**Tethered underwater inspection vehicle (ROV)**

**Who needs it and why**
- A service company inspects fish-farm nets, moorings and hulls. Its own workshop will build and maintain the vehicles.
- Crews need to look at a fault, hold still beside it and bring up small lost items without sending a diver.
- Volume: 50 a year.

**What it does**
- Works in seawater and fresh water down to 300 m.
- Carries a video camera whose line of sight tilts from straight up, through ahead, to straight down.
- Gives at least 2,500 lm of light.
- Has a gripper that opens at least 80 mm at its tips and lifts 2 kg (weight in water) with the vehicle level.
- Holds position in a 0.5 m/s current from any horizontal direction, not counting drag on the tether.

**Handling**
- Two people carry and launch it by hand: 30 kg at most.
- Fits a crate space of 900 x 700 x 350 mm without its tether.
- Stands on a deck or quay by itself.
- Is hauled in by its tether. A pull of 650 N, aft and upward, must do no harm even when it all comes on one side.
- A damaged propeller can be changed at the quayside with hand tools.

**Must connect to**
- Existing surface unit: 3 kW, holding 400 V DC at the vehicle, with ground-fault protection.
- Existing tether: 300 m long, 8 mm thick, with two 1.5 mm² supply cores, an earth core and one signal pair.

**Safety and environment**
- If power or link is lost, it stops driving and floats up, upright.
- It meets nets, ropes, rock and quay walls, and is left wet between dives.

**Design reasoning**

### What the brief comes down to
At 300 m the sea presses with 30 bar, or 3 MPa. The closed outline is about 0.27 m² seen diagonally, so a 0.5 m/s current pushes with ½ × 1025 × 0.5² × 0.27 = 35 N at a drag coefficient of 1. The 2 kg load weighs 20 N and hangs about 435 mm ahead of the middle, which gives 8.5 N m of bow-down moment. The tether sets the power. Its supply loop is 7 ohms, so 6.5 A loses about 300 W, and 2.6 kW is left for the vehicle.

### Eight thrusters
Two fore-and-aft units would give no sideways force. Four units angled 40 degrees to the keel give surge, sway and yaw.

Two vertical units on one athwartships line could lift the load but not hold the bow up. With buoyancy about 41 mm above the centre of mass (an estimate), the vehicle rights itself with at most 24 × 9.81 × 0.041 = 9.7 N m. It would hang about 40 degrees bow-down (8.5 / 9.7 = tan 41°). Four vertical units at x ±148 mm cure this: the bow units lift about 19 N each and the stern units push down about 9 N each. The gripper sits 105 mm to port, which shifts these by about 2 N between the sides.

I expect 36 N from each thruster, still to be tested. The angled four then give 4 × 36 × cos 40° = 110 N ahead, 93 N sideways and 71 N in the weakest diagonal direction.

### Flooded motors
A dry motor needs a rotating seal against 30 bar, eight times over. A potted stator and coated magnets can run in the water, so there is no seal. The 5 mm shaft turns in filled-PPS bushes. At 0.5 N m and 3,400 rpm a motor gives 178 W and draws 16.5 A at 15 V; its peak is 20 A. Right- and left-handed propellers are paired so that the vertical units' torques cancel. The horizontal units leave up to about 1.5 N m in pitch or roll, which the vertical ones must hold.

The propeller is 76 mm across in a 97 mm nozzle. Three screws free the tail cone and two more the propeller.

### A frame that carries itself in water
A welded aluminium frame would need foam to float it. HDPE is lighter than water and doesn't corrode, so the frame is 12 mm HDPE sheet. Two inner plates stand 316 mm apart. The deck, belly plate and cross members lie between them; wings and an oval guard ring lie outside. Tenons 3 mm long take the shear across each sheet's thickness. Along the sheet they have play, and there M5 screws in 10 mm cross dowels hold by clamping the joints.

The deck runs aft in two horns, one for each leg of a rope bridle. With 650 N on one horn, the 5 mm ring bears on the sheet with 650 / (5 × 12) = 11 MPa. I estimate 17 MPa in the deck, which a pull test must confirm.

### Foam above, steel below
Three floats of closed-cell foam, 250 kg/m³ and with a crush pressure of 70 bar, sit on the deck and upper wings. Twelve stainless plates lie on the belly plate in stacks of four, five and three. This leaves the vehicle level and about 5 N light in seawater. In fresh water one plate comes off each stack.

### Two dry housings
One large tube for everything would leave the converters on a tray in still air. They lose about 125 W, so they get a flat milled box of their own and are screwed to its floor, with the sea beneath.
- Box floor, 84 mm free width and 11 mm thick: 0.5 × 3 × 84² / 11² = 87 MPa.
- Box lid, 12 mm thick and taken as simply supported: 0.64 × 3 × 84² / 12² = 94 MPa.
- Main tube, 110 mm outside with a 5 mm wall, bored to 4.5 mm at the seals: 3 × 110 / (2 × 4.5) = 37 MPa. It would buckle at 2.2 × 69,000 × (5 / 110)³ = 14 MPa of pressure.
- Rear cap, 12 mm thick over a 76 mm bore: 1.24 × 3 × 38² / 12² = 37 MPa, up to three times that at its ports.
- Gripper and lamp bodies, 36 mm outside and at least 2.5 mm thick: 3 × 36 / (2 × 2.5) = 22 MPa.

All are 6061-T6, which yields near 276 MPa. Each end of the tube has two O-rings of 2.5 mm cord in 2 mm of room, a 20 per cent squeeze.

### Camera behind a dome
A flat window can't give a view up and down, and a camera tilted outside needs its own housing and a moving seal. A small camera turns at the centre of an acrylic dome instead. It needs about 0.005 N m (20 g at 25 mm), and the servo is rated at 0.15 N m. The belly plate is open below the dome.

### Gripper
A gear motor of 0.5 N m turns an M6 screw, which pulls a rod. With thread friction of 0.15 the pull is about 800 N. Each jaw has an 11 mm lever against 101 mm to the tip, so the tips close with 800 / 2 × 11 / 101 = 44 N. The thread locks itself, so the grip holds without current. At the motor's limit of 0.65 N m and a friction of only 0.1, the pull may reach 1.4 kN; the thrust bearings stand 2.4 kN. At depth the sea pushes the 10 mm rod inward with 236 N. This helps closing, and the screw overcomes it on opening.

### How the pieces are made at 50 a year
- Sheet parts are routed and drilled in their edges, floats are milled, and housings are turned or milled. None needs a mould.
- The motor base and tail cone are needed 400 times a year and each hand of propeller 200 times, so these are moulded with draft. The nozzle's two grids are part of the motor base and the tail cone.
- The nozzle is up to 9.5 mm thick, which would sink in a mould. It is turned from ASA.
- Motors, converters, speed controllers, computer, modem, charge store, camera, dome and connectors are bought.

### Power and leads
Two converters turn 400 V into 15 V, 120 A each, and each feeds a four-channel speed controller over copper bars. The most one gives is 4 × 20 + 5 = 85 A. The controllers stop the thrusters 2.5 s after the last command. A charge store of 1.6 F under the main housing's tray lets the control board open the gripper after the supply has gone.

Power, link, thruster, gripper and lamp plugs have shells of different sizes, so no kind enters another kind's socket. Leads run under the deck, and clips hold them off the stern inlets.

### Assembly and service
Thrusters, main housing, power box, gripper and lamps are built and tested first. Wings, vertical thrusters and lamps go on the inner plates. The main housing and the horizontal thrusters hang under the deck. Belly and deck then go into one side, and the other side closes the frame. Leads, side floats, guard rings and centre float follow.

### Check against the brief
- **300 m:** housings met by calculation, with pressure tests to come. The dome, connectors and penetrators are rated for exactly 300 m. Seawater gives 30.2 bar there, just past the end of a 30 bar depth gauge, so this one reads to 100 bar.
- **Size:** met, about 810 x 632 x 306 mm over leads and bolt heads, of 900 x 700 x 350 mm.
- **Mass:** met on estimate. The budget is 22 kg, but a sum with ballast and leads comes nearer 24 kg of the 30 allowed. To be weighed.
- **Current:** to be tested, 71 N against 35 N, before the hull shades the jets and the nozzles' grids slow them, and only if the two units that run in reverse push as hard as the others. Fifty metres of tether across the same current would add about 60 N of drag, partly on the vehicle.
- **Gripper:** opening met, about 105 mm against 80. Lifting 2 kg needs friction of 20 / 88 = 0.23 at the jaws. Their teeth run up and down, so they stop a thing from pulling out forward but not from slipping down. If finds slip, the teeth must be cut crosswise too. Keeping level takes about 21 N from the port bow unit, in reverse. Both to be tested.
- **Camera:** the line of sight reaches both ends as drawn, but takes all of the servo's 180 degrees. There the dome's ring hides the aft half of the picture, and looking up, the float stands close behind. The 21-tooth spline can set the cradle 9 degrees off, so it needs a servo with about 200 degrees.
- **Light:** met in water, 2 × 1,500 lm less about 8 per cent in the glass, or 2,760 against 2,500 lm. In air the lamps dim to protect themselves.
- **Supply:** not shown: 2.9 kW of 3 kW with the tether's loss, on efficiencies still to be measured. The speed controllers pass up to 30 A a channel, so their total must be capped. One plug takes the tether's supply, earth and signal cores.
- **Haul of 650 N:** to be tested.
- **Floating up, upright:** to be tested with a full load in the gripper. Its 20 N outweighs the 5 N of lift, and the self-locking jaws would keep hold of it. So the control board opens them when power or link fails under water, and the find sinks again. Opening takes six turns, which is 3 s at 120 rpm and 1 A, or 3 A s. The charge store gives 1.6 × 5 = 8 A s while it falls from 15 to 10 V. A find that hangs on a jaw would still hold the vehicle down, and the crew must then haul it in; whether that will do is to be asked of the buyer. Without a load, to be confirmed when each vehicle is trimmed. The tether's weight in water must be known first, as 5 N of it would cancel the lift.
- **Propeller change:** met for the vertical units, from above. Reach to the horizontal ones through the plates' windows is to be tried; otherwise the centre float comes off first.
- **Standing and carrying:** it stands on four feet. Four fingers of a large hand are about 95 mm across, and some 105 mm in a thick glove, so a hand slot of 70 x 30 mm would leave one or two of them out. The inner hand slots are 115 x 35 mm. Behind them the side floats are cut away 35 mm deep and open at the top, so that the fingers can close round the plate.
- **Stopping:** the 2.5 s delay after a lost link is to be tested.
- **Nets and knocks:** guard rings and feet take the knocks from the sides and below, but the gripper stands out about 220 mm ahead of the rings, and the dome about 9 mm ahead of the deck. A bow guard for both isn't in the model yet and must be added. In an open nozzle a loose rope could foul the propeller, and a hand at launch could reach the blades, which lie about 12 mm inside. So each nozzle has a grid at both ends, and the rear one comes off with the tail cone. The gaps are 6 mm at most and begin at least 10 mm from the blades, which is what ISO 13857 asks for fingertips. Thin net twine can still get through. The grids cover about a quarter of the inlet and a fifth of the outlet and cost some thrust, so the 36 N is to be measured with them; the current takes half of it. To be tested.
- **Left wet:** to be tested. Zinc anodes guard the two housings and the gripper, but the lamps have none and must get one each.
- **Stern wash:** the stern thrusters blow past the rear plugs, so these have locking sleeves.

design.py (build123d, millimetres) builds the pieces and their assembly, and ends with product, the parts list, where each made piece names the folder of its shop programs. Its other words: bodies: what moves as one, the first standing still; joins: how the copies of a body hold; joints: a tree, each at 0 in the pose drawn; flexible: thin and springy; stops: copies that meet at the end of a range; loops: pins that close a linkage; couples: gears, screws, belts and cables; cables: drawn only; order: each copy with the way it comes from, and how far; show: about six seconds of the product at work; slack: loose by nature, but captive; along: threaded on before the wire is fixed; yearly: how many are made in a year; spec: the ratings, loads, sizes and flows of such a product; drives: what moves each axis; tools: tool points with their payload; balances: it walks, flies, swims or balances. Part 1 of 4:

FILE: design.py
"""Tethered inspection ROV, 300 m class: eight thrusters, tilting camera, two lamps and a gripper. +x is the bow, +y is port."""

import math
from functools import cache

from build123d import *


PITCH = {2: 0.4, 2.5: 0.45, 3: 0.5, 4: 0.7, 5: 0.8, 6: 1.0, 10: 1.5}  # ISO metric coarse
CLEAR = {2: 2.4, 3: 3.4, 4: 4.5, 5: 5.5, 6: 6.6}
SINK_D = 6.8  # takes an M3 countersunk head
BOTH = (-1, 1)
CORNERS = [(sx, sy) for sx in BOTH for sy in BOTH]  # stern starboard, stern port, bow starboard, bow port

# Frame of routed sheet
SHEET, EDGE_R, CORNER_R = 12, 4, 6
OVAL_Z = 166
RING, RING_WINDOW = (265, 130), (176, 100)  # half axes
INNER_OVAL, INNER_BOW, INNER_BOW_R = (312, 140), 230, 22
INNER_Y, OUTER_Y = 158, 294  # inboard faces
WING_Y = INNER_Y + SHEET
DECK_Z, LOWER_Z = 214, 89  # undersides
BELLY_Z = 26
DECK_TOP, LOWER_TOP, BELLY_TOP = DECK_Z + SHEET, LOWER_Z + SHEET, BELLY_Z + SHEET
SKID_Z, SKID_FROM, SKID_R = 18, -215, 40
HAND_SLOT, HAND_SLOT_Z = (115, 35), 271  # for four gloved fingers
JET_WINDOWS, JET_WINDOW_H, JET_WINDOW_Z = [(-232, -70), (72, 214)], 86, 162  # the horizontal thrusters blow through them
LEAD_HOLE, LAMP_LEAD_AT = 22, (0, 190)  # a plug passes before the split grommet goes in
SPARE_HOLE, RING_SPARE_AT, INNER_SPARE_AT = 5, (221, 148), (-266, 145)
TENON, TENON_R, MORTISE_DEPTH, MORTISE_PLAY = 3, 3, 3.2, 0.5
STUB_TENON, SHORT_TENON, LONG_TENON = 12, 24, 40
FRAME_SCREW, FRAME_HEAD, FRAME_SINK = 30, 10.5, 3  # M5 button heads
DOWEL_D, DOWEL_BACK = 10, 15  # cross dowels
DOWEL_BORE, DOWEL_FLOOR, DOWEL_PUNCH, DOWEL_PAST = 9.92, 1.5, 5, 11  # pressed down on a floor, pushed out through a small hole
INSERT_WALL = 0.5  # of a heat-set brass insert
WING_INNER_X, WING_OUTER_X = (-215, 0, 215), (-179, 179)
WING_END, WING_TIP, WING_R = 230, 200, 12
LOWER_BOW = 232
DUCT_X, DUCT_D, DUCT_GAP, DUCT_R = 148, 104, 60, 4
WING_PORT, WING_PORT_AT = (60, 32), (47, 225)
WING_SLOT, WING_SLOT_AT = (58, 18), (49, 274)
TRIM_AT, TRIM_D, TRIM_H = (76, 245), 20, 12
WING_SPARES = [((0, 264), 4.5), ((-122, 281), 3.4), ((122, 281), 3.4)]
NOTCH_X, NOTCH_Y = (-196, 201), 58
FLOAT_NOSE, FLOAT_SHOULDER = (244, 74), 232
HORN_X, HORN_Y, HORN_ROOT = -314, (98, 130), -262
LINK_AT, LINK_HOLE, LINK_ANGLE = (-281, 106), 13, 216  # the bridle's rings
LINK_R, LINK_WIRE, LINK_CENTRE, LINK_GAP, LINK_GATE_AT = 22, 5, (20, 8), 60, 86  # centre outward and up from the hole; degrees
HORN_SCREW_X, HORN_DOWEL_BACK, HORN_SCREW = -243, 35, 50
DECK_TENON_X = (-185, 185)
BELLY_X, BELLY_SCREW_X = (-146, 268), (-85, 45, 185)
BELLY_BAY = (145, 66)  # open from here to the bow, so that the camera can look straight down: x and half width
BELLY_DRAINS = [(0, 0, 180, 80), (0, 92, 130, 60), (0, -92, 130, 60)]  # under the power box and the housing's clamp screws
CROSS_X, CROSS_SCREW_Z, CROSS_TOP_Y = 58, (162, 202), 100
CROSS_LEAD_AT = (56, 197)
CLIP_X, CLIP_BORE, CLIP_BAND, CLIP_REACH = -162, 12, 1.2, 16  # keeps the leads off the stern inlets
KEY_NOTCH = (32, 28)  # in the deck's edge, for the key on a vertical thruster's screws
DECK_FLOODS = [(0, 0, 84, 160), (122, 0, 96, 130)]  # the stern stays solid for the bridle's pull
BALLAST, BALLAST_PITCH = (56, 70, 8), 40
BALLAST_STACKS = [((-116, -113), 4), ((-116, 113), 5), ((170, -104), 3)]  # place and count
# With the floats at 250 kg/m3 these leave it level and 5 N light in seawater. A plate weighs 2.1 N there; in fresh water one comes off each stack

# Feet and strips
FOOT_TOP = [(94, 30), (150, 40), (201, 57)]
FOOT_SOLE, SOLE, CHEEK, FOOT_PLAY = (102, 187), 4, 8, 0.5
FOOT_SCREWS, FOOT_SCREW_Z = (123, 143, 163), 13
LEG_SLOT, LEG_SLOT_W = [(120, 43), (148, 50), (176, 60)], 15
STRIP_T, STRIP_W, STRIP_ARC = 2, 17, [(32, 52), (95, 66), (154, 93)]
STRIP_SCREW_AT = (0.04, 0.96)  # along the arc
NAME_PLATE, NAME_PLATE_Z, NAME_SCREW_X = (84, 20), 281, 37

# Floats; heights are above the deck
CENTRE_H, CENTRE_R = 78, 550
CHANNEL_H, CHANNEL_R = 66, 470
CHANNEL_WAIST, CHANNEL_MOUTH, CHANNEL_FLARE = (34, 62), (58, 92), (95, 135)  # half widths of floor and rim; where it widens
CENTRE_POCKET, CENTRE_POCKET_FLOOR, CENTRE_POCKET_Z = (79, 72), (57, 84), 28  # half length and inboard edge
SIDE_H, SIDE_R, SIDE_FALL = 70, 510, 3  # the crown falls outboard, degrees
SIDE_POCKET, SIDE_POCKET_FLOOR, SIDE_POCKET_Z = (73, 237), (52, 252), 14
FINGER_ROOM, FINGER_ROOM_DEPTH = (115, 60), 35  # in a side float, behind the inner plate's hand slot; it runs out through the crown
POCKET_FLARE, POCKET_R, POCKET_FLOOR_R = 7, 14, 6.5
FLOAT_R, FLOAT_PLAY = 4, 0.3
PAD_X, PAD_Y, PAD_W, PAD_H = (127, 212), 119, 24, 1.5
PAD_SOCKET_X, PAD_SOCKET, PAD_BOLT_X = 140, (9, 14), 197
CENTRE_BOLT_X, POCKET_BOLT_Y, POCKET_BOLT_D, SIDE_BOLT_X = 109, 104, 18, 76
HOLLOW = [(356, 294, 17), (280, 140, 34), (176, 132, 38)]  # flooded, stepped under the crown: length, width, depth
HOLLOW_BOSS, HOLLOW_VENT = 28, 5
BOLT_WELL, BOLT_SEAT, PAD_BOLT_SEAT = 10, 20, 36

# Thruster; z runs from the tail to the nose, 0 at the nozzle's inlet lip; the pad faces +x
NOZZLE_R, NOZZLE_BORE_R, NOZZLE_L = 48.5, 39, 48
NOZZLE_THROAT, NOZZLE_EXIT, NOZZLE_LIP = 38, (42.5, 46.5), (5.5, 3.5)
PAD_Z, PAD_HOLES, PAD_REACH, BRACKET = -26, 19, 52, 28  # four M3 on a 19 mm square
PAD_HEAD, PAD_SINK = 6.5, 2.5
PAD_INSERT_X, PAD_INSERT, PAD_HOLE_X = 47, 5, 40.5  # its top, its length and its hole's end
DUCT_Y = WING_Y + PAD_REACH
UPRIGHT_Z = 226
LEVEL_X, LEVEL_Y, LEVEL_Z, LEVEL_ANGLE = {-1: -190, 1: 208}, 107.5, DECK_Z - PAD_REACH, 40  # stern and bow; degrees from the keel
HUB_R, BASE_Z, BASE_TOP, BASE_WALL = 20, -7, 3, 2.8
ARM_ANGLES, ARM_FOOT, ARM_FOOT_R = (45, 135, 225, 315), (7, 6), (35, 44.5)
ARM_T, ARM_H, ARM_END_R, ARM_THREAD = (3.6, 6), (9.5, 5), 37, 7  # at the hub, and where an arm ends on its foot
TUBE_BORE, TUBE_SEAT, TUBE_END, PILOT_D, PILOT_H = 7, 10, -25, 13, 1.5
STATOR_D, STATOR_Z = 28.4, (-23, -9)
ROTOR_D, ROTOR_BORE, ROTOR_Z, ROTOR_FLOOR = 35, 29, (-31, -8.5), -26.1
SHAFT_D, SHAFT_PLAY, SHAFT_PRESS, SHAFT_TOP = 5, 0.05, 0.02, 13
BUSH_L, BUSH_FLANGE = 5, (11, 1)
COLLAR_Z, COLLAR = 6.6, (10, 6)
PROP_R, PROP_PITCH, PROP_Z, BLADE_T, BLADES = 38, 70, -21, 2.4, 3
PROP_RIM, PROP_WALL, PROP_SCREW_R = -8, 2.4, 9
HUB_DRAFT, HUB_RELIEF = 0.55, 0.5  # on the radius, over the hub's length: on the tail's side of the parting and on the rim's
ROOT_R, ROOT_SINK, CUP_R, ROTOR_CHAMFER = 1.5, 0.05, PROP_WALL / 2, 1.2  # the blades' root fillets, and the cup's round the rotor's edge
NOSE_L, NOSE_SCREW_R, NOSE_SEAT, NOSE_LEAD_R, LEAD_BORE = 31, 14.5, 8, 11.5, 6.6
NOSE_HOLE, NOSE_WELL, LEAD_JACKET_Z = 3.2, 6.2, -2
POTTING_Z, POTTING_BORE, LEAD_CORES_D = -5.5, 8, 5.4  # the resin's level in the base's cup, its collar round the lead's jacket, and the room of the three cores in it
FLUSH_D, FLUSH_Z, FLUSH_ANGLE = 3, 6, 45  # water in and air out, in the nose cone and the tail cone
ROTOR_VENT, ROTOR_VENT_R = 4, 7.5  # the same through the rotor and the propeller's hub
TAIL_Z, TAIL_L, TAIL_WALL, STRUT_T, STRUT_R, STRUT_ANGLES = -37, 30, 2, 3, 40.5, (60, 180, 300)
STRUT_FOOT, STRUT_FOOT_R, TAIL_SCREW_R, TAIL_PILOT = (7, 3), (39.2, 47.5), 43.75, (2.3, 8.5)
INLET_GRID, OUTLET_GRID, GRID_H, GRID_HALF = (26.6, 34.4), (26, 33.8), (7, 5), (1.1, 1)  # keep fingers out: the rings' radii, their heights at inlet and outlet, and half their width at foot and edge
DRAFT = 1

# Main housing; a cap's z runs outward, 0 at the tube's end
MAIN_Z, MAIN_D, MAIN_HALF = 150, 110, 190
TUBE_WALL, CAP_T, CAP_FLOOR, SPIGOT, CAP_PLAY = 5, 10, 12, 30, 0.12
SEAT_R = MAIN_D / 2 - TUBE_WALL + 0.5
MOUTH_R = SEAT_R + 1  # the rings pass the screw holes with 0.5 to spare
CAP_LAND, CAP_SCREW_Z, CAP_SCREW_ANGLES, CAP_THREAD = 11, 6, (45, 135, 225, 315), 7.5
SEAL_CORD, SEAL_GROOVE, SEAL_Z = 2.5, (2, 3.4), (16.2, 21.4)
BOND_COIL, BOND_GROOVE, BOND_Z = 2, (1.7, 2.5), 26.2  # a spring ring on the dry side bonds each cap to the tube
PRY_NOTCH, PRY_DEPTH, PRY_ANGLE = (18, 12), 2, 30  # two in each flange, for a screwdriver
KEY_PIN, KEY_PRESS, KEY_REACH, KEY_DIMPLE = (4, 10), 0.1, 1.4, (4.3, 1.6)  # keeps the tube from sliding and rolling in its clamps
MAIN_CAP_BORE, FLANGE_BORE = 76, 72
MAIN_PORT_R, EARTH_AT, EARTH_THREAD = 32, (-14, 0), 6.5
MAIN_PORTS = {"tether": 90, "starboard lamp": 30, "port lamp": 150, "gripper": 198, "link": 246, "supply": 294, "depth": 342}  # degrees from starboard, over the top; the vent is in the middle
ANODE, ANODE_STUD, ANODE_THREAD, CAP_ANODE_AT = (14, 16), 6.5, 8, (0, -47)  # zinc, on an M5 stud
DOME_R, DOME_WALL, DOME_RIM, DOME_FLANGE, DOME_RIM_D, DOME_SCREW_R = 40, 5, 9.5, 5, 97, 51.75
DOME_SCREWS, DOME_THREAD = 6, 7.5
DOME_X = MAIN_HALF + CAP_T + DOME_RIM

# Wet-mate connectors. Each circuit has its own keyed shell, so that no plug enters another's socket
POWER_D, POWER_PITCH = 11.11, 1.27  # the 400 V inlets' shank, 7/16-20 UNF
GLAND_D, GLAND_L = 10, 20  # penetrators, and the other sockets' shank, M10 x 1.5
SOCKET_L, SLEEVE_Z, NOSE_DEPTH, SHELL_WALL, SHELL_PITCH = 18, 7, 8, 1.5, 1
SHELLS = {"power": (15, 25, 53, 8), "link": (13, 19, 46, 5), "thruster": (12, 18, 46, 6), "gripper": (11, 17, 46, 5), "lamp": (10, 15, 66, 5)}  # barrel, locking sleeve, the plug's end, cable

# Inside the main housing; heights are above its axis
TRAY_T, TRAY_TOP, TRAY_HALF, TRAY_TONGUE = 2, -4, 47, 35
TRAY_X = (-MAIN_HALF + SPIGOT, 152, 182)  # ears, shoulder, front
GUIDE_T, GUIDE_RIM, GUIDE_BAND, GUIDE_PLAY = 5, 8, (-13, 1), 0.4
GUIDE_SCREW, GUIDE_CLEAR, GUIDE_BOSS = (0.4, 5), 3.6, (11, 6.8)
EAR_W, EAR_TOP, EAR_HOLE = 11, 12, (42, 6.5)
POST_D, POST_L, BOARD_T = 4.2, 8, 1.6
COMPUTER_X, COMPUTER, COMPUTER_HOLES = 75, (85, 56), (58, 49)  # M2.5 on 58 x 49
CONTROL_X, CONTROL, CONTROL_HOLES = -55, (100, 76), (90, 66)
MODEM_X, MODEM, MODEM_HOLES = -20, (64, 46), (56, 38)
STORE_X, STORE = 76, (62, 32, 12)  # the charge store, under the tray
LEAK_PROBE, LEAK_PROBE_R = (6, 6, 12), 46  # on the rear cap's inner end, just over the bottom of the tube, where water gathers
TRAY_WAY, TRAY_WAY_X = (14, 64), (-128, 22)
SERVO, SERVO_AXIS, SERVO_TABS, SERVO_Y = (23, 22, 12), 6, 28, (-12, 10)
MOUNT_Y, MOUNT_HALF, MOUNT_FOOT, MOUNT_SCREW_X = (-3, 2), 9, (-52, -28), (-46, -34)
TAPPING_PILOT = 1.95  # for 2.2 mm screws in PETG
CRADLE_X, CRADLE_Y, CRADLE_T, CAMERA, CAMERA_HOLES = (14.5, 17.5), (13, 17.5), 5, 25, 20

# Power box; z runs up from its underside
BOX, BOX_WALL, BOX_FLOOR, BOX_R, BOX_POCKET_R = (220, 112, 36), 14, 11, 8, 10
LID_T, LID_PILOT, LID_PLAY, LID_THREAD = 12, 1.5, 0.2, 9.5
LID_LAND, LID_GROOVE = 2, (1.9, 3.4)  # from the pocket to the groove; its depth and width
BOX_CORNERS, LID_SIDE_X, LID_SIDE_Y, BOX_THREAD = (206, 98), (-45, 0, 45), 51.5, 15
BOX_PORT_Z, ROW_Y, LEVEL_SOCKET_X, UPRIGHT_SOCKET_X = 24, 20, 25, 75
CONVERTER_X, CONVERTER, CONVERTER_HOLES, INPUT_X, INPUTS = -22, (111, 36, 9.5), (101, 27), -68, (8, 12, 17)
DRIVER_X, DRIVER, DRIVER_HOLES, TERMINALS = 64, (42, 36, 6), 30.5, (22, 12, 19)
STUD_X, STUD_Y, STUD_D, STUD_TOP, STUD_THREAD = (20, 56), 7, 9, 13, 8  # the converter's and the speed controller's; above the floor
BUS_W, BUS_T, BOX_THREADS = 9, 3, 7.5
FUSE, FUSE_AT, BOX_EARTH_AT, LID_EARTH_AT, BOX_PROBE_AT = (40, 9, 10), (-25, 24), (-87, 2), (-52, -12), (-87, 28)

# Clamps: bore, ring wall, half the screw pitch, half the width, ear height, screw
MAIN_CLAMP = (MAIN_D, 7, 70, 78, 12, 5)
TOOL_D = 36
WAIST_D, WAIST_L = 34, SHEET + 0.6  # a clamp grips a lamp or the gripper in a waist, whose shoulders take the end loads
TOOL_CLAMP = (WAIST_D, 5, 28, 34, 7, 4)
CLAMP_GAP, SADDLE_WEB = 1, 5

# Lamp; z runs forward from its back
LAMP_X, LAMP_Y, LAMP_Z, LAMP_CLAMP_X = 172, 255, LOWER_TOP + SADDLE_WEB + TOOL_D / 2, 210
LAMP_L, LAMP_BACK, LAMP_BORE, LAMP_THREAD = 60, 12, 16, (34, 1, 9)
LED_D, LED_L, GLASS_D, GLASS_T, BEZEL_D, BEZEL_LIP = 20, 12, 24, 8, 40, 2.5

# Gripper; z runs forward from its back, the jaws swing about y
GRIP_X, GRIP_Y, GRIP_Z, GRIP_CLAMP_X = 195, 105, BELLY_TOP + SADDLE_WEB + TOOL_D / 2, (210, 255)
GRIP_L, GRIP_BACK, GRIP_BORE, GRIP_THREAD, GRIP_SEAL_D = 150, 12, 25, (30, 1, 8), 31
CARRIER_D, CARRIER_Z, NOSE_BORE = 28, (84, 128), 16
MOTOR_D, MOTOR_Z, MOTOR_SHAFT = 20, (40, 100), (4, 11)
MOTOR_SET_Z, COUPLING_SET_Z = 96, 106
BEARING, BEARING_WEB, BEARING_PLAY = (6, 14, 5), 3, 0.06  # F6-14M thrust bearings, one on each side of the carrier's web
SCREW_HUB, SCREW_END = 12, 148
ROD_D, ROD_BACK, ROD_COLLAR, ROD_SEAL_Z, ROD_BLADE = 10, 136, (13, 5), (156, 161.5), (178, 4)
LINER_D, LINER_PRESS, LINER_Z, LINER_SEAL_Z, GRIP_ANODE_Z = 15, 0.06, 152, 155, 165
STROKE, PIVOT_Z, PIVOT_X, PIN_D = 6, 190, 11, 4
PIN_RUN, PIVOT_PIN_L, CROSS_PIN_D, ROD_THREAD = PIN_D + 0.03, 29, 5, 14
NOSE_GAP = 0.3  # at the shoulder, so that the nose tightens on the motor carrier
HEAD_D, HEAD_FLAT, HEAD_END, FORK_Z, FORK_GAP = 42, 13, 197, 172, 16.2
JAW_L, JAW_T, JAW_HUB, LEVER_T, LEVER_W = 101, 16, 5.5, 5.8, 9.4
JAW_TEETH = [(96, 0), (93, 5.5), (88, 3.5), (83, 8), (78, 6), (72, 10.5), (66, 8.5), (59, 13)]  # the hook, then root and tip by turns, from the plane where the jaws meet
JAW_BUSH_D = 5.5
PIN_Z = PIVOT_Z - STROKE / 2
JAW_SWING = 2 * math.degrees(math.atan(STROKE / 2 / PIVOT_X))

BELOW, ABOVE = (Align.CENTER, Align.CENTER, Align.MAX), (Align.CENTER, Align.CENTER, Align.MIN)


def polar(r, degrees):
    return r * math.cos(math.radians(degrees)), r * math.sin(math.radians(degrees))


def facing(origin, way):
    """A place whose z points along way."""
    return Plane(origin=origin, z_dir=way).location


def mirrored(half):
    """An outline from its half on the +y side."""
    return [*half, *((x, -y) for x, y in reversed(half))]


def grid(pitch, x=0, y=0):
    return [(x + sx * pitch[0] / 2, y + sy * pitch[1] / 2) for sx, sy in CORNERS]


def near(shapes, *points):
    """Of the vertices or edges, the one that lies nearest to each point."""
    return [shapes.sort_by_distance(Vector(p))[0] for p in points]


@cache
def tapped(d, depth):
    """What a blind tapped hole takes away below z = 0: the thread, and the tap drill's run-on."""
    with BuildPart() as hole:
        Cylinder(d / 2, depth, align=BELOW)
        Cylinder((d - PITCH[d]) / 2, depth + 1.6 * PITCH[d], align=BELOW)
    return hole.part


@cache
def dowel_joint(back=DOWEL_BACK):
    """The holes of a cross-dowel joint in a sheet whose edge is the XZ plane and which lies toward +y; the dowel goes in from above."""
    with BuildPart() as holes:
        with Locations((0, back)):
            Cylinder(DOWEL_PUNCH / 2, SHEET, align=ABOVE)
        with Locations((0, back, DOWEL_FLOOR)):
            Cylinder(DOWEL_BORE / 2, SHEET, align=ABOVE)
        with Locations(facing((0, -TENON, SHEET / 2), (0, 1, 0))):
            Cylinder(CLEAR[5] / 2, TENON + back + DOWEL_PAST, align=ABOVE)
    return holes.part


def tenon(x, y, width, way):
    """Outline points of a tenon on an edge that runs along x, in the order of rising x."""
    return [(x - width / 2, y), (x - width / 2, y + way * TENON), (x + width / 2, y + way * TENON), (x + width / 2, y)]


@cache
def mortise(width):
    """The blind slot that takes a tenon, about z = 0 so that it cuts either face."""
    with BuildPart() as slot:
        with BuildSketch():
            SlotOverall(width + 2 * TENON_R + SHEET, SHEET + MORTISE_PLAY)
        extrude(amount=MORTISE_DEPTH, both=True)
    return slot.part


def strip_screws():
    return [tuple(ThreePointArc(*STRIP_ARC) @ t)[:2] for t in STRIP_SCREW_AT]


STRIP_SCREWS = strip_screws()
WING_LEVELS = (LOWER_Z + SHEET / 2, DECK_Z + SHEET / 2)
TRIM_SCREWS = [(sx * x, z) for sx in BOTH for x, z in [(NAME_SCREW_X, NAME_PLATE_Z), *STRIP_SCREWS]]


def make_outer_plate():
    """The oval guard ring with its two legs; x along the vehicle, y up, z outboard."""
    (heel_x, heel_z), (toe_x, toe_z) = FOOT_TOP[0], FOOT_TOP[-1]
    lean_in, lean_out = (heel_x - FOOT_SOLE[0]) / heel_z, (toe_x - FOOT_SOLE[1]) / toe_z
    leg = [(x + lean * z, z) for x, lean, z in ((FOOT_SOLE[0], lean_in, SOLE), (FOOT_SOLE[1], lean_out, SOLE), (FOOT_SOLE[1], lean_out, 110), (FOOT_SOLE[0], lean_in, 60))]
    with BuildPart() as plate:
        with BuildSketch() as outline:
            with Locations((0, OVAL_Z)):
                Ellipse(*RING)
            Polygon(*leg, align=None)
            Polygon(*[(-x, z) for x, z in reversed(leg)], align=None)
            fillet(near(outline.vertices(), *((sx * leg[2][0], 85) for sx in BOTH)), 30)
            fillet(near(outline.vertices(), *((sx * x, z) for sx in BOTH for x, z in (*leg[:2], (heel_x, 45)))), CORNER_R)
            with Locations((0, OVAL_Z)):
                Ellipse(*RING_WINDOW, mode=Mode.SUBTRACT)
        extrude(amount=SHEET)
        fillet(plate.faces().filter_by(Plane.XY).edges(), EDGE_R)
        with BuildSketch():
            for sx in BOTH:
                SlotArc(Edge.make_three_point_arc(*((sx * x, z) for x, z in LEG_SLOT)), LEG_SLOT_W)
        extrude(amount=SHEET, mode=Mode.SUBTRACT)
        joints = [(x, z) for x in WING_OUTER_X for z in WING_LEVELS]
        with Locations(joints):
            add(mortise(SHORT_TENON), mode=Mode.SUBTRACT)
        with Locations(Plane.XY.offset(SHEET)):
            with Locations(joints):
                CounterBoreHole(CLEAR[5] / 2, FRAME_HEAD / 2, FRAME_SINK)
            with Locations([(sx * x, FOOT_SCREW_Z) for sx in BOTH for x in FOOT_SCREWS]):
                Hole(CLEAR[4] / 2)
            with Locations(TRIM_SCREWS):
                Hole(3 / 2)
            with Locations([(sx * RING_SPARE_AT[0], RING_SPARE_AT[1]) for sx in BOTH]):
                Hole(SPARE_HOLE / 2)
    return plate.part


# Screws through an inner plate: those of the wings and the vertical thrusters go in from inboard, the others from outboard
INBOARD_SCREWS = [(x, z) for z in WING_LEVELS for x in WING_INNER_X]
OUTBOARD_SCREWS = [*((x, BELLY_Z + SHEET / 2) for x in BELLY_SCREW_X), *((sx * CROSS_X, z) for sx in BOTH for z in CROSS_SCREW_Z)]
HORN_SCREW_AT, CROSS_TENON_Z = (HORN_SCREW_X, DECK_Z + SHEET / 2), sum(CROSS_SCREW_Z) / 2
LEAD_HOLES = [LAMP_LEAD_AT, *((sx * UPRIGHT_SOCKET_X, BELLY_TOP + BOX_PORT_Z) for sx in BOTH)]


@cache
def make_starboard_plate():
    """An inner plate; x along the vehicle, y up, z outboard."""
    a, b = INNER_OVAL
    start, end = math.degrees(math.acos(INNER_BOW / a)), 360 - math.degrees(math.acos(SKID_FROM / a))
    with BuildPart() as plate:
        with BuildSketch() as outline:
            with BuildLine():
                oval = EllipticalCenterArc((0, OVAL_Z), a, b, start, arc_size=end - start)
                heel = oval @ 1 + oval % 1 * (SKID_Z - (oval @ 1).Y) / (oval % 1).Y
                Polyline(oval @ 1, heel, (INNER_BOW, SKID_Z), oval @ 0)
            make_face()
            fillet(near(outline.vertices(), heel, (INNER_BOW, SKID_Z)), SKID_R)
            fillet(near(outline.vertices(), oval @ 0), INNER_BOW_R)
            for aft, fore in JET_WINDOWS:
                with Locations(((aft + fore) / 2, JET_WINDOW_Z)):
                    SlotOverall(fore - aft, JET_WINDOW_H, mode=Mode.SUBTRACT)
        extrude(amount=SHEET)
        fillet(plate.faces().filter_by(Plane.XY).edges(), EDGE_R)
        with BuildSketch():
            with Locations((0, HAND_SLOT_Z)):
                RectangleRounded(*HAND_SLOT, CORNER_R - 1)
        extrude(amount=SHEET, mode=Mode.SUBTRACT)
        with Locations([*((x, DECK_Z + SHEET / 2) for x in DECK_TENON_X), HORN_SCREW_AT, *((x, BELLY_Z + SHEET / 2) for x in BELLY_SCREW_X)]):
            add(mortise(SHORT_TENON), mode=Mode.SUBTRACT)
        with Locations([Pos(sx * CROSS_X, CROSS_TENON_Z) * Rot(Z=90) for sx in BOTH]):
            add(mortise(STUB_TENON), mode=Mode.SUBTRACT)
        with Locations([(0, z, SHEET) for z in WING_LEVELS]):
            add(mortise(LONG_TENON), mode=Mode.SUBTRACT)
        with Locations([facing((x, z, 0), (0, 0, -1)) for x, z in INBOARD_SCREWS]):
            CounterBoreHole(CLEAR[5] / 2, FRAME_HEAD / 2, FRAME_SINK)
        with Locations([facing((x, z, 0), (0, 0, -1)) for sx in BOTH for x, z in grid((PAD_HOLES, PAD_HOLES), sx * DUCT_X, UPRIGHT_Z)]):
            CounterBoreHole(CLEAR[3] / 2, PAD_HEAD / 2, PAD_SINK)
        with Locations(Plane.XY.offset(SHEET)):
            with Locations([*OUTBOARD_SCREWS, HORN_SCREW_AT]):
                CounterBoreHole(CLEAR[5] / 2, FRAME_HEAD / 2, FRAME_SINK)
            with Locations(LEAD_HOLES):
                Hole(LEAD_HOLE / 2)
            with Locations(INNER_SPARE_AT):
                Hole(SPARE_HOLE / 2)
    return plate.part


def make_port_plate():
    with BuildPart() as plate:
        add(mirror(make_starboard_plate(), Plane.XY, mode=Mode.PRIVATE))
    return plate.part


WING_DOWELS = [*(Pos(x, WING_Y) for x in WING_INNER_X), *(Pos(x, OUTER_Y) * Rot(Z=180) for x in WING_OUTER_X)]
LOWER_DOWELS = [joint * Pos(Z=SHEET) * Rot(Y=180) for joint in WING_DOWELS]


def wing_outline(bow):
    """A port wing in plan, with its tenons; bow gives the x of its two bow corners."""
    inner, outer = tenon(0, WING_Y, LONG_TENON, -1), [p for x in WING_OUTER_X for p in tenon(x, OUTER_Y, SHORT_TENON, 1)]
    corners = [(-WING_END, WING_Y), (bow[0], WING_Y), (bow[1], OUTER_Y), (-WING_TIP, OUTER_Y)]
    with BuildSketch(mode=Mode.PRIVATE) as outline:
        Polygon(corners[0], *inner, *corners[1:3], *reversed(outer), corners[3], align=None)
        fillet(near(outline.vertices(), *corners), CORNER_R)
        fillet(near(outline.vertices(), *(p for p in inner + outer if p[1] in (WING_Y, OUTER_Y))), TENON_R - 0.4)
    return outline.sketch


def ducts():
    """Both ducts of a side in plan, each open to the inner plate."""
    with BuildSketch(mode=Mode.PRIVATE) as plan:
        with Locations([(sx * DUCT_X, DUCT_Y) for sx in BOTH]):
            Circle(DUCT_D / 2)
            Rectangle(DUCT_GAP, DUCT_D, align=(Align.CENTER, Align.MAX))
    return plan.sketch


def make_upper_wing():
    outline, openings = wing_outline((WING_END, WING_TIP)), ducts()
    with BuildPart() as wing:
        with BuildSketch():
            add(outline)
            add(openings, mode=Mode.SUBTRACT)
        extrude(amount=SHEET)
        with Locations(WING_DOWELS):
            add(dowel_joint(), mode=Mode.SUBTRACT)
        with Locations([(sx * SIDE_BOLT_X, DUCT_Y, SHEET) for sx in BOTH]):
            Hole(4 / 2 + INSERT_WALL)
    return wing.part


def make_lower_wing():
    outline = wing_outline((LOWER_BOW, LOWER_BOW))
    with BuildPart() as wing:
        with BuildSketch():
            add(outline)
            for sx in BOTH:
                with Locations((sx * DUCT_X, DUCT_Y + 5)):
                    Circle(NOZZLE_R, mode=Mode.SUBTRACT)
                with Locations((sx * WING_PORT_AT[0], WING_PORT_AT[1])):
                    SlotOverall(*WING_PORT, rotation=90, mode=Mode.SUBTRACT)
                with Locations((sx * WING_SLOT_AT[0], WING_SLOT_AT[1])):
                    SlotOverall(*WING_SLOT, mode=Mode.SUBTRACT)
        extrude(amount=SHEET)
        with Locations(LOWER_DOWELS):
            add(dowel_joint(), mode=Mode.SUBTRACT)
        for spot, d in WING_SPARES:
            with Locations(spot):
                Hole(d / 2)
        with Locations([(sx * TRIM_AT[0], TRIM_AT[1], SHEET) for sx in BOTH]):
            Hole(CLEAR[5] / 2)
        with Locations([(LAMP_CLAMP_X, LAMP_Y + s * TOOL_CLAMP[2], SHEET) for s in BOTH]):
            Hole(CLEAR[4] / 2)
    return wing.part


def edge_dowels(xs):
    """Cross-dowel joints along both long edges of a plate that lies between the inner plates."""
    return [Pos(x, sy * INNER_Y) * Rot(Z=90 + 90 * sy) for sy in BOTH for x in xs]


CENTRE_BOLTS = [(sx * CENTRE_BOLT_X, sy * PAD_Y) for sx, sy in CORNERS]
POCKET_BOLTS, PAD_BOLTS = [(0, sy * POCKET_BOLT_Y) for sy in BOTH], [(PAD_BOLT_X, sy * PAD_Y) for sy in BOTH]
CLIP_SCREWS = [(CLIP_X, sy * (CROSS_LEAD_AT[0] + CLIP_REACH)) for sy in BOTH]
DECK_SCREWS = [(sx * CROSS_X, sy * CROSS_TOP_Y) for sx, sy in CORNERS]
LEVEL_PADS = [(LEVEL_X[sx] + dx, sy * LEVEL_Y + dy) for sx, sy in CORNERS for dx, dy in (polar(PAD_HOLES / math.sqrt(2), a - sx * sy * LEVEL_ANGLE) for a in (45, 135, 225, 315))]
HORN_DOWELS = edge_dowels([HORN_SCREW_X])


def windows(openings):
    """Cuts rounded openings, each (x, y, length, width), in the sketch that is being drawn."""
    for x, y, length, width in openings:
        with Locations((x, y)):
            RectangleRounded(length, width, WING_R, mode=Mode.SUBTRACT)


def make_deck():
    tenons = [p for x in (HORN_SCREW_X, *DECK_TENON_X) for p in tenon(x, INNER_Y, SHORT_TENON, 1)]
    stern = [(NOTCH_X[0], NOTCH_Y - 2), (-FLOAT_NOSE[0], FLOAT_NOSE[1] - 2), (HORN_X, HORN_Y[0]), (HORN_X, HORN_Y[1]), (HORN_ROOT, INNER_Y)]
    bow = [(FLOAT_SHOULDER, INNER_Y), (FLOAT_NOSE[0] + 2, FLOAT_NOSE[1] - 2), (NOTCH_X[1], NOTCH_Y - 2)]
    with BuildPart() as deck:
        with BuildSketch() as outline:
            Polygon(*reversed(mirrored([*stern, *tenons, *bow])), align=None)
            fillet(near(outline.vertices(), *mirrored(stern + bow)), CORNER_R + 2)
            fillet(near(outline.vertices(), *mirrored([p for p in tenons if p[1] == INNER_Y])), TENON_R - 0.4)
            windows(DECK_FLOODS + [(sx * DUCT_X, sy * INNER_Y, KEY_NOTCH[0], 2 * KEY_NOTCH[1]) for sx, sy in CORNERS])
        extrude(amount=SHEET)
        with Locations(Plane.XY.offset(SHEET)):
            with Locations(DECK_SCREWS):
                CounterBoreHole(CLEAR[5] / 2, FRAME_HEAD / 2, FRAME_SINK)
            with Locations(LEVEL_PADS):
                CounterBoreHole(CLEAR[3] / 2, PAD_HEAD / 2, PAD_SINK)
            with Locations(CENTRE_BOLTS + POCKET_BOLTS + PAD_BOLTS):
                Hole(4 / 2 + INSERT_WALL)
            with Locations(CLIP_SCREWS):
                Hole(4 / 2)
            with Locations(mirrored([LINK_AT])):
                Hole(LINK_HOLE / 2)
        with Locations(HORN_DOWELS):
            add(dowel_joint(HORN_DOWEL_BACK), mode=Mode.SUBTRACT)
    return deck.part


def crown(x, height, radius):
    """The height of a float's crown at x."""
    return height - radius + math.sqrt(radius**2 - x**2)


def centre_section(x):
    """The centre float across its length: two shoulders and the channel between them, which widens toward the ends."""
    t = min(max((abs(x) - CHANNEL_FLARE[0]) / (CHANNEL_FLARE[1] - CHANNEL_FLARE[0]), 0), 1)
    floor_y, rim_y = (a + (b - a) * t * t * (3 - 2 * t) for a, b in zip(CHANNEL_WAIST, CHANNEL_MOUTH))
    top, floor, side, ease = crown(x, CENTRE_H, CENTRE_R), crown(x, CHANNEL_H, CHANNEL_R), WING_Y, (rim_y - floor_y) / 3
    with BuildSketch(Plane.YZ.offset(x), mode=Mode.PRIVATE) as section:
        with BuildLine():
            Polyline((-rim_y, top), (-side, top), (-side, -30), (side, -30), (side, top), (rim_y, top))
            Bezier((rim_y, top), (rim_y - ease, top), (floor_y + ease, floor), (floor_y, floor))
            Line((floor_y, floor), (-floor_y, floor))
            Bezier((-floor_y, floor), (-floor_y - ease, floor), (-rim_y + ease, top), (-rim_y, top))
        make_face()
    return section.sketch


@cache
def hand_pocket(mouth, floor, floor_z, top_z, wall_y):
    """The room for a hand beside a plate on the +y side: sloped walls and a rounded floor."""
    with BuildPart() as pocket:
        for z, t in ((floor_z, 0), (top_z + 6, (top_z + 6 - floor_z) / (top_z - floor_z))):
            half, inboard = (a + (b - a) * t for a, b in zip(floor, mouth))
            with BuildSketch(Plane.XY.offset(z)) as level:
                Polygon((-half, inboard), (half, inboard), (half + 1.5 * POCKET_FLARE, wall_y + 40), (-half - 1.5 * POCKET_FLARE, wall_y + 40), align=None)
                fillet(level.vertices(), POCKET_R)
        loft(ruled=True)
        fillet(pocket.faces().sort_by(Axis.Z)[0].edges(), POCKET_FLOOR_R)
    return pocket.part


def rims(part, side):
    """The sharp upper edges of a float, but for those in its flat sides at y = +-side."""
    normals = {}
    for face in part.faces():
        for edge in face.edges():
            normals.setdefault(edge, []).append(face.normal_at(edge @ 0.5))
    return [e for e, n in normals.items() if len(n) == 2 and n[0].get_angle(n[1]) > 20 and min((e @ 0).Z, (e @ 1).Z) > 1 and abs((e @ 0.5).Y) < side - 0.01]


HOLLOW_VENT_AT = (0, CENTRE_POCKET_FLOOR[1], HOLLOW[-1][2] - HOLLOW_VENT / 2 - 0.5)


def hollow_steps():
    """The plan and depth of each step of the centre float's hollow; bosses stay round the bolts."""
    steps = []
    for length, width, depth in HOLLOW:
        with BuildSketch(mode=Mode.PRIVATE) as plan:
            RectangleRounded(length, width, WING_R)
            with Locations(CENTRE_BOLTS + POCKET_BOLTS):
                Circle(HOLLOW_BOSS / 2, mode=Mode.SUBTRACT)
        steps.append((plan.face(), depth))
    return steps


@cache
def make_centre_float():
    side = INNER_Y - FLOAT_PLAY
    half = [(NOTCH_X[0], NOTCH_Y), (-FLOAT_NOSE[0], FLOAT_NOSE[1]), (-FLOAT_SHOULDER, WING_Y - 2), (FLOAT_SHOULDER, WING_Y - 2), FLOAT_NOSE, (NOTCH_X[1], NOTCH_Y)]
    sections = [centre_section(x) for x in range(-260, 261, 20)]
    steps = hollow_steps()
    pocket = hand_pocket(CENTRE_POCKET, CENTRE_POCKET_FLOOR, CENTRE_POCKET_Z, CENTRE_H, INNER_Y)
    with BuildPart() as block:
        loft(sections)
        with BuildSketch() as plan:
            Polygon(*reversed(mirrored(half)), align=None)
            fillet([v for v in plan.vertices() if abs(v.Y) < side], WING_R)
        extrude(amount=2 * CENTRE_H, mode=Mode.INTERSECT)
        with PolarLocations(0, 2):
            add(pocket, mode=Mode.SUBTRACT)
        fillet(rims(block.part, WING_Y - 2), FLOAT_R)
        Box(600, 2 * side, 2 * CENTRE_H, align=ABOVE, mode=Mode.INTERSECT)
        with BuildPart():
            with BuildSketch(Plane.XY.offset(BOLT_SEAT)):
                with Locations([(sum(PAD_X) / 2, sy * PAD_Y) for sy in BOTH]):
                    RectangleRounded(PAD_X[1] - PAD_X[0], PAD_W, CORNER_R)
            extrude(amount=CENTRE_H)
            with Locations((0, 0, CENTRE_H + PAD_H - CENTRE_R)):
                Cylinder(CENTRE_R, 2 * WING_Y, rotation=(90, 0, 0), mode=Mode.INTERSECT)
        for step, depth in steps:
            extrude(step, depth, mode=Mode.SUBTRACT)
        with Locations(facing(HOLLOW_VENT_AT, (0, 1, 0))):  # lets the air out into the port hand pocket
            Cylinder(HOLLOW_VENT / 2, 25, align=BELOW, mode=Mode.SUBTRACT)
        for places, d, seat in ((CENTRE_BOLTS, BOLT_WELL, BOLT_SEAT), (POCKET_BOLTS, POCKET_BOLT_D, BOLT_SEAT), (PAD_BOLTS, BOLT_WELL, PAD_BOLT_SEAT)):
            with Locations([(x, y, CENTRE_H) for x, y in places]):
                CounterBoreHole(CLEAR[5] / 2, d / 2, CENTRE_H - seat)
        with Locations([(PAD_SOCKET_X, sy * PAD_Y, round(crown(PAD_SOCKET_X, CENTRE_H, CENTRE_R)) - PAD_SOCKET[1]) for sy in BOTH]):
            Cylinder(PAD_SOCKET[0] / 2, CENTRE_H, align=ABOVE, mode=Mode.SUBTRACT)
    return block.part


@cache
def make_side_float():
    inboard, outboard = WING_Y + FLOAT_PLAY, OUTER_Y - FLOAT_PLAY
    openings, pocket = ducts(), hand_pocket(SIDE_POCKET, SIDE_POCKET_FLOOR, SIDE_POCKET_Z, SIDE_H, OUTER_Y)
    tip = WING_TIP - (WING_END - WING_TIP) * SHEET / (OUTER_Y - WING_Y)
    with BuildPart() as block:
        with BuildSketch() as plan:
            Polygon((-WING_END, inboard), (WING_END, inboard), (tip, OUTER_Y + SHEET), (-tip, OUTER_Y + SHEET), align=None)
            fillet(plan.vertices().group_by(Axis.Y)[0], WING_R)
            add(openings, mode=Mode.SUBTRACT)
            fillet([v for v in plan.vertices() if abs(abs(abs(v.X) - DUCT_X) - DUCT_GAP / 2) < 0.01], DUCT_R + 0.5)
        extrude(amount=2 * SIDE_H)
        with Locations(Pos(0, DUCT_Y, SIDE_H) * Rot(X=-SIDE_FALL) * Pos(Z=-SIDE_R)):
            Cylinder(SIDE_R, 2 * WING_Y, rotation=(90, 0, 0), mode=Mode.INTERSECT)
        add(pocket, mode=Mode.SUBTRACT)
        fillet(rims(block.part, OUTER_Y + SHEET), FLOAT_R)
        Box(600, 2 * outboard, 2 * SIDE_H, align=ABOVE, mode=Mode.INTERSECT)
        with Locations([(sx * SIDE_BOLT_X, DUCT_Y, SIDE_H) for sx in BOTH]):
            CounterBoreHole(CLEAR[5] / 2, BOLT_WELL / 2, SIDE_H - BOLT_SEAT)
        with BuildSketch(Plane.XZ.offset(-inboard)):
            with Locations((0, HAND_SLOT_Z - HAND_SLOT[1] / 2 - DECK_TOP)):
                RectangleRounded(*FINGER_ROOM, POCKET_FLOOR_R, align=(Align.CENTER, Align.MIN))
        extrude(amount=-FINGER_ROOM_DEPTH, mode=Mode.SUBTRACT)
    return block.part


def make_foot():
    """A shoe over a leg's end; x along the vehicle, y up, z across, 0 in the middle of the plate."""
    with BuildPart() as foot:
        with BuildSketch() as outline:
            with BuildLine():
                ThreePointArc(*FOOT_TOP)
                Polyline(FOOT_TOP[-1], (FOOT_SOLE[1], 0), (FOOT_SOLE[0], 0), FOOT_TOP[0])
            make_face()
            fillet(outline.vertices(), EDGE_R)
        extrude(amount=SHEET / 2 + CHEEK, both=True)
        with Locations((0, SOLE)):
            Box(600, 100, SHEET + FOOT_PLAY, align=(Align.CENTER, Align.MIN, Align.CENTER), mode=Mode.SUBTRACT)
        with Locations([(x, FOOT_SCREW_Z) for x in FOOT_SCREWS]):
            Hole(CLEAR[4] / 2)
    return foot.part


def make_name_plate():
    with BuildPart() as plate:
        with BuildSketch():
            RectangleRounded(*NAME_PLATE, 2)
            with Locations([(sx * NAME_SCREW_X, 0) for sx in BOTH]):
                Circle(CLEAR[3] / 2, mode=Mode.SUBTRACT)
        extrude(amount=STRIP_T)
    return plate.part


def make_rub_strip():
    with BuildPart() as strip:
        with BuildSketch() as outline:
            trace(Edge.make_three_point_arc(*STRIP_ARC), STRIP_W)
            fillet(outline.vertices(), 2)
            with Locations(STRIP_SCREWS):
                Circle(CLEAR[3] / 2, mode=Mode.SUBTRACT)
        extrude(amount=STRIP_T)
    return strip.part


def turned(*profile):
    """Revolves a half section of (radius, z) points about z, in the part that is being built."""
    with BuildSketch(Plane.XZ, mode=Mode.PRIVATE) as section:
        Polygon(*profile, align=None)
    revolve(section.sketch, Axis.Z)


def radial(r, z, degrees):
    """A place on a cylinder about z, whose own z points outward."""
    return Rot(Z=degrees) * Pos(r, 0, z) * Rot(Y=90)


BALLAST_SCREWS = [(x, y + s * BALLAST_PITCH / 2) for (x, y), _ in BALLAST_STACKS for s in BOTH]
BOX_SCREWS = grid(BOX_CORNERS)
GRIP_SADDLE_SCREWS = [(x, GRIP_Y + s * TOOL_CLAMP[2]) for x in GRIP_CLAMP_X for s in BOTH]
BELLY_DOWELS = edge_dowels(BELLY_SCREW_X)


def make_belly_plate():
    """Tenoned between the inner plates; it carries the power box, the gripper and the ballast, each of which comes off by itself."""
    tenons = [p for x in BELLY_SCREW_X for p in tenon(x, INNER_Y, SHORT_TENON, 1)]
    stern, bow = [(BELLY_X[0], INNER_Y)], [(BELLY_X[1], INNER_Y), (BELLY_X[1], BELLY_BAY[1]), BELLY_BAY]
    with BuildPart() as plate:
        with BuildSketch() as outline:
            Polygon(*reversed(mirrored([*stern, *tenons, *bow])), align=None)
            fillet(near(outline.vertices(), *mirrored(stern + bow[:2])), CORNER_R)
            fillet(near(outline.vertices(), *mirrored(bow[2:])), 2 * WING_R)
            fillet(near(outline.vertices(), *mirrored([p for p in tenons if p[1] == INNER_Y])), TENON_R - 0.4)
            windows(BELLY_DRAINS)
        extrude(amount=SHEET)
        with Locations(BELLY_DOWELS):
            add(dowel_joint(), mode=Mode.SUBTRACT)
        with Locations(Plane.XY.offset(SHEET)):
            for places, screw in ((BALLAST_SCREWS, 6), (BOX_SCREWS, 5), (GRIP_SADDLE_SCREWS, 4)):
                with Locations(places):
                    Hole(CLEAR[screw] / 2)
    return plate.part


CROSS_TOP = DECK_Z - MAIN_Z
CROSS_DOWELS = [*(Pos(s * INNER_Y, z - MAIN_Z) * Rot(Z=90 * s) for s in BOTH for z in CROSS_SCREW_Z),  # for the inner plates, the deck and the housing strap
                *(Pos(s * CROSS_TOP_Y, CROSS_TOP) * Rot(Z=180) for s in BOTH), *(Pos(s * MAIN_CLAMP[2], CLAMP_GAP / 2) for s in BOTH)]
KEY_HOLE = facing((0, CROSS_TOP, SHEET / 2), (0, 1, 0))


def make_cross_member():
    """Ties the inner plates together under the deck and is the main housing's saddle; y is up from the housing's axis."""
    end = [(INNER_Y, CLAMP_GAP / 2), *((y, z) for z, y in tenon(CROSS_TENON_Z - MAIN_Z, INNER_Y, STUB_TENON, 1)), (INNER_Y, CROSS_TOP)]
    with BuildPart() as member:
        with BuildSketch() as outline:
            Polygon(*end, *((-x, y) for x, y in reversed(end)), align=None)
            fillet(near(outline.vertices(), *((s * x, y) for s in BOTH for x, y in (end[1], end[4]))), TENON_R - 0.4)
            Circle(MAIN_D / 2, mode=Mode.SUBTRACT)
            with Locations([(s * CROSS_LEAD_AT[0], CROSS_LEAD_AT[1] - MAIN_Z) for s in BOTH]):
                Circle(LEAD_HOLE / 2, mode=Mode.SUBTRACT)
        extrude(amount=SHEET)
        with Locations(CROSS_DOWELS):
            add(dowel_joint(), mode=Mode.SUBTRACT)
        with Locations(KEY_HOLE):
            Hole((KEY_PIN[0] - KEY_PRESS) / 2, SHEET)
    return member.part


def ear_holes(bore, wall, screw_x, half, ear, screw):
    return [facing((s * screw_x, CLAMP_GAP / 2 + ear, SHEET / 2), (0, 1, 0)) for s in BOTH]


def strap(bore, wall, screw_x, half, ear, screw):
    """The cap of a split clamp; y is up from the bore's axis."""
    with BuildPart() as cap:
        with BuildSketch() as outline:
            Circle(bore / 2 + wall)
            with Locations((0, CLAMP_GAP / 2)):
                Rectangle(2 * half, ear, align=(Align.CENTER, Align.MIN))
                Rectangle(2 * half, bore, align=(Align.CENTER, Align.MAX), mode=Mode.SUBTRACT)
            Circle(bore / 2, mode=Mode.SUBTRACT)
            fillet([v for v in outline.vertices() if abs(v.Y - ear - CLAMP_GAP / 2) < 0.01], 2.6)
        extrude(amount=SHEET)
        with Locations(ear_holes(bore, wall, screw_x, half, ear, screw)):
            Hole(CLEAR[screw] / 2, ear)
    return cap.part


def make_housing_strap():
    return strap(*MAIN_CLAMP)


def make_tool_strap():
    return strap(*TOOL_CLAMP)


SADDLE_H = TOOL_D / 2 + SADDLE_WEB - CLAMP_GAP / 2
SADDLE_HOLES = [facing((s * TOOL_CLAMP[2], -CLAMP_GAP / 2, SHEET / 2), (0, 1, 0)) for s in BOTH]


def make_tool_saddle():
    """The base of a split clamp; two bolts go down through the strap, the saddle and the frame."""
    *_, half, _, screw = TOOL_CLAMP
    with BuildPart() as base:
        with BuildSketch():
            with Locations((0, -CLAMP_GAP / 2)):
                Rectangle(2 * half, SADDLE_H, align=(Align.CENTER, Align.MAX))
            Circle(WAIST_D / 2, mode=Mode.SUBTRACT)
        extrude(amount=SHEET)
        with Locations(SADDLE_HOLES):
            Hole(CLEAR[screw] / 2)
    return base.part


def make_ballast_plate():
    with BuildPart() as plate:
        with BuildSketch():
            RectangleRounded(*BALLAST[:2], CORNER_R)
            with Locations([(0, s * BALLAST_PITCH / 2) for s in BOTH]):
                Circle(CLEAR[6] / 2, mode=Mode.SUBTRACT)
        extrude(amount=BALLAST[2])
    return plate.part


def make_trim_weight():
    with BuildPart() as weight:
        Cylinder(TRIM_D / 2, TRIM_H, align=ABOVE)
        chamfer(weight.edges().filter_by(GeomType.CIRCLE), 1)
        Hole(5 / 2)
    return weight.part

# Thruster
PAD_SCREWS = [Plane(origin=(PAD_REACH, y, z), x_dir=(0, 1, 0), z_dir=(1, 0, 0)).location for y, z in grid((PAD_HOLES, PAD_HOLES), 0, PAD_Z)]
PAD_MOUTHS = [p * Pos(Z=NOZZLE_R - PAD_REACH) for p in PAD_SCREWS]
TAIL_SCREWS = [facing((*polar(TAIL_SCREW_R, a), TAIL_Z), (0, 0, -1)) for a in STRUT_ANGLES]
ROTOR_VENTS = [(0, s * ROTOR_VENT_R) for s in BOTH]
ARM_ENDS = [radial(ARM_FOOT_R[1], BASE_Z, a) for a in ARM_ANGLES]
ARM_SCREWS = [radial(NOZZLE_R - 0.15, BASE_Z, a) for a in ARM_ANGLES]
SLANT = math.tan(math.radians(DRAFT))


def arm_seats():
    with BuildSketch(mode=Mode.PRIVATE) as plan:
        with PolarLocations(ARM_FOOT_R[1] + 0.15, len(ARM_ANGLES), ARM_ANGLES[0]):
            RectangleRounded(10, ARM_FOOT[0] + 0.3, 1.6, align=(Align.MAX, Align.CENTER))
    return plan.sketch


def strut_slots():
    with BuildSketch(mode=Mode.PRIVATE) as plan:
        with PolarLocations(TAIL_SCREW_R, len(STRUT_ANGLES), STRUT_ANGLES[0]):
            Rectangle(16, STRUT_FOOT[0] + 0.3)
    return plan.sketch


def make_nozzle():
    seats, slots = arm_seats(), strut_slots()
    with BuildPart() as nozzle:
        with BuildSketch(Plane.XZ) as foil:
            Polygon((NOZZLE_BORE_R, 0), (NOZZLE_BORE_R, -NOZZLE_THROAT), (NOZZLE_EXIT[0], -NOZZLE_L), (NOZZLE_EXIT[1], -NOZZLE_L), (NOZZLE_R, PAD_Z - BRACKET / 2), (NOZZLE_R, 0), align=None)
            fillet(near(foil.vertices(), (NOZZLE_BORE_R, 0)), NOZZLE_LIP[0])
            fillet(near(foil.vertices(), (NOZZLE_R, 0)), NOZZLE_LIP[1])
        revolve(axis=Axis.Z)
        extrude(seats, BASE_Z - ARM_FOOT[1] / 2, mode=Mode.SUBTRACT)
        with BuildSketch(Plane.XY.offset(TAIL_Z)):
            add(slots)
        extrude(amount=-NOZZLE_L, mode=Mode.SUBTRACT)
        with Locations(ARM_SCREWS):
            CounterSinkHole(CLEAR[3] / 2, SINK_D / 2, NOZZLE_R - ARM_FOOT_R[1] + 1, 90)
        with Locations(PAD_MOUTHS):
            Cylinder(3 / 2 + INSERT_WALL, NOZZLE_R - PAD_HOLE_X, align=BELOW, mode=Mode.SUBTRACT)
        with Locations(TAIL_SCREWS):
            Cylinder(TAIL_PILOT[0] / 2, TAIL_PILOT[1], align=BELOW, mode=Mode.SUBTRACT)
    return nozzle.part


def make_thruster_bracket():
    with BuildPart() as bracket:
        with BuildSketch(Plane.XY.offset(PAD_Z)):
            with Locations((PAD_REACH, 0)):
                Rectangle(SHEET, BRACKET, align=(Align.MAX, Align.CENTER))
            Circle(NOZZLE_R, mode=Mode.SUBTRACT)
        extrude(amount=BRACKET / 2, both=True)
        with Locations(PAD_SCREWS):
            Hole(CLEAR[3] / 2, SHEET)
    return bracket.part


@cache
def make_motor_base():
    """Hub, four arms and the bearing tube; parted at the arms' flat underside."""
    height, web, inside = BASE_TOP - BASE_Z, BASE_TOP - BASE_WALL, HUB_R - BASE_WALL
    with BuildPart() as arm:
        for r, t, h in zip((inside + 0.5, ARM_END_R), ARM_T, ARM_H):
            with BuildSketch(Plane.YZ.offset(r)) as foil:
                Polygon((-t / 2, BASE_Z), (t / 2, BASE_Z), (0.9, BASE_Z + h), (-0.9, BASE_Z + h), align=None)
                fillet(foil.vertices().group_by(Axis.Y)[-1], 0.7)
        loft(ruled=True)
        with BuildSketch(Plane.XY.offset(BASE_Z)):
            with Locations((ARM_FOOT_R[1], 0)):
                RectangleRounded(ARM_FOOT_R[1] - ARM_FOOT_R[0], ARM_FOOT[0], 1.8, align=(Align.MAX, Align.CENTER))
        extrude(amount=ARM_FOOT[1] / 2, both=True, taper=DRAFT)
    with BuildPart() as base:
        turned((0, BASE_TOP + PILOT_H), (0, TUBE_END), (TUBE_SEAT / 2 - 0.17, TUBE_END), (TUBE_SEAT / 2 - 0.02, STATOR_Z[1]), (PILOT_D / 2, STATOR_Z[1]), (PILOT_D / 2 + 0.2, web), (inside - 0.15, web), (inside, BASE_Z),
               (HUB_R, BASE_Z), (HUB_R - height * SLANT, BASE_TOP), (PILOT_D / 2 - 0.05, BASE_TOP), (PILOT_D / 2 - 0.1, BASE_TOP + PILOT_H))
        fillet(base.edges().filter_by(GeomType.CIRCLE).filter_by_position(Axis.Z, web - 0.1, web + 0.1), BASE_WALL / 2)
        with PolarLocations(0, len(ARM_ANGLES), ARM_ANGLES[0]):
            add(arm.part)
        for r in INLET_GRID:
            turned((r - GRID_HALF[0], BASE_Z), (r + GRID_HALF[0], BASE_Z), (r + GRID_HALF[1], BASE_Z + GRID_H[0]), (r - GRID_HALF[1], BASE_Z + GRID_H[0]))
        with Locations([(0, s * NOSE_SCREW_R, web) for s in BOTH]):  # bosses of the nose cone's screws
            Cone(3, 3.15, web - BASE_Z - 1, align=BELOW)
            with Locations((0, 0, BASE_WALL)):
                Cone(1.27, 1.16, height, align=BELOW, mode=Mode.SUBTRACT)
        Hole(TUBE_BORE / 2)
        with Locations((-NOSE_LEAD_R, 0)):
            Hole(POTTING_BORE / 2)
        with Locations(ARM_ENDS):
            add(tapped(3, ARM_THREAD), mode=Mode.SUBTRACT)
    return base.part


def make_lead_potting():
    """Poured into the base's cup: it anchors the lead's jacket and seals its end. The three cores' ways are drawn as one."""
    base = make_motor_base()
    with BuildPart() as resin:
        with BuildSketch(Plane.XY.offset(POTTING_Z)):
            Circle(HUB_R - BASE_WALL / 2)
            Circle(TUBE_SEAT / 2, mode=Mode.SUBTRACT)
            with Locations([(0, s * NOSE_SCREW_R) for s in BOTH]):
                Circle(NOSE_HOLE / 2, mode=Mode.SUBTRACT)
        extrude(amount=BASE_TOP - POTTING_Z)
        add(base, mode=Mode.SUBTRACT)
        with Locations((-NOSE_LEAD_R, 0, BASE_TOP)):
            CounterBoreHole(LEAD_CORES_D / 2, SHELLS["thruster"][3] / 2, BASE_TOP - LEAD_JACKET_Z)
    return resin.part


def screw_sheet(hand, angles, below, above, r0, r1):
    """A solid between two radii that follows the blade's helix; below and above give its faces' offsets at each angle."""
    with BuildPart() as sheet:
        for a in angles:
            z = PROP_Z + hand * a * PROP_PITCH / 360
            with BuildSketch(Plane.XZ.rotated((0, 0, a))):
                Polygon((r0, z - below(a)), (r1, z - below(a)), (r1, z + above(a)), (r0, z + above(a)), align=None)
        loft()
    return sheet.part


BLADE_ANGLES, CUP_DEPTH = range(-48, 49, 12), PROP_RIM - ROTOR_Z[0]


def above_parting(hand):
    """The room round the hub on the rim's side of the parting line, which follows each blade's middle and ramps back to the next."""
    (lead, *_, trail), helix = BLADE_ANGLES, lambda a: hand * a * PROP_PITCH / 360
    after, to_top, radii = lead + 360 // BLADES, lambda a: 2 * PROP_R - helix(a), (HUB_R - PROP_WALL + 0.6, 2.2 * PROP_R)
    ramp = lambda a: helix(a) - helix(trail) - (helix(lead) - helix(trail)) * (a - trail) / (after - trail)
    sectors = screw_sheet(hand, BLADE_ANGLES, lambda a: 0, to_top, *radii), screw_sheet(hand, range(trail, after + 1, 6), ramp, to_top, *radii)
    with BuildPart() as room:
        with PolarLocations(0, BLADES):
            add(sectors)
    return room.part


def hub_radius(z, side):
    """Of a propeller, on the rim's side of the parting (1) or the tail's (-1)."""
    rise = z - ROTOR_Z[0]
    return HUB_R - HUB_RELIEF * rise / (CUP_DEPTH + 1) if side > 0 else HUB_R + HUB_DRAFT * (rise + PROP_WALL) / (CUP_DEPTH + PROP_WALL)


def blade_section(hand, angle):
    """A blade in a plane through the axis; each face runs into the hub with a fillet."""
    middle, half = PROP_Z + hand * angle * PROP_PITCH / 360, BLADE_T / 2 * (1.15 - 0.6 * (angle / BLADE_ANGLES[-1]) ** 2)
    inside, tip = HUB_R - 1, PROP_R + 1
    with BuildSketch(Plane.XZ.rotated((0, 0, angle)), mode=Mode.PRIVATE) as section:
        with BuildLine():
            for side in BOTH:
                face, toe = middle + side * half, middle + side * (half + ROOT_R)
                hub = hub_radius(toe, side) - ROOT_SINK
                Line((inside, toe), (hub, toe))
                TangentArc((hub + ROOT_R, face), (hub, toe), tangent=(-1, 0))
                Line((hub + ROOT_R, face), (tip, face))
            Line((inside, middle - half - ROOT_R), (inside, middle + half + ROOT_R))
            Line((tip, middle - half), (tip, middle + half))
        make_face()
    return section.sketch
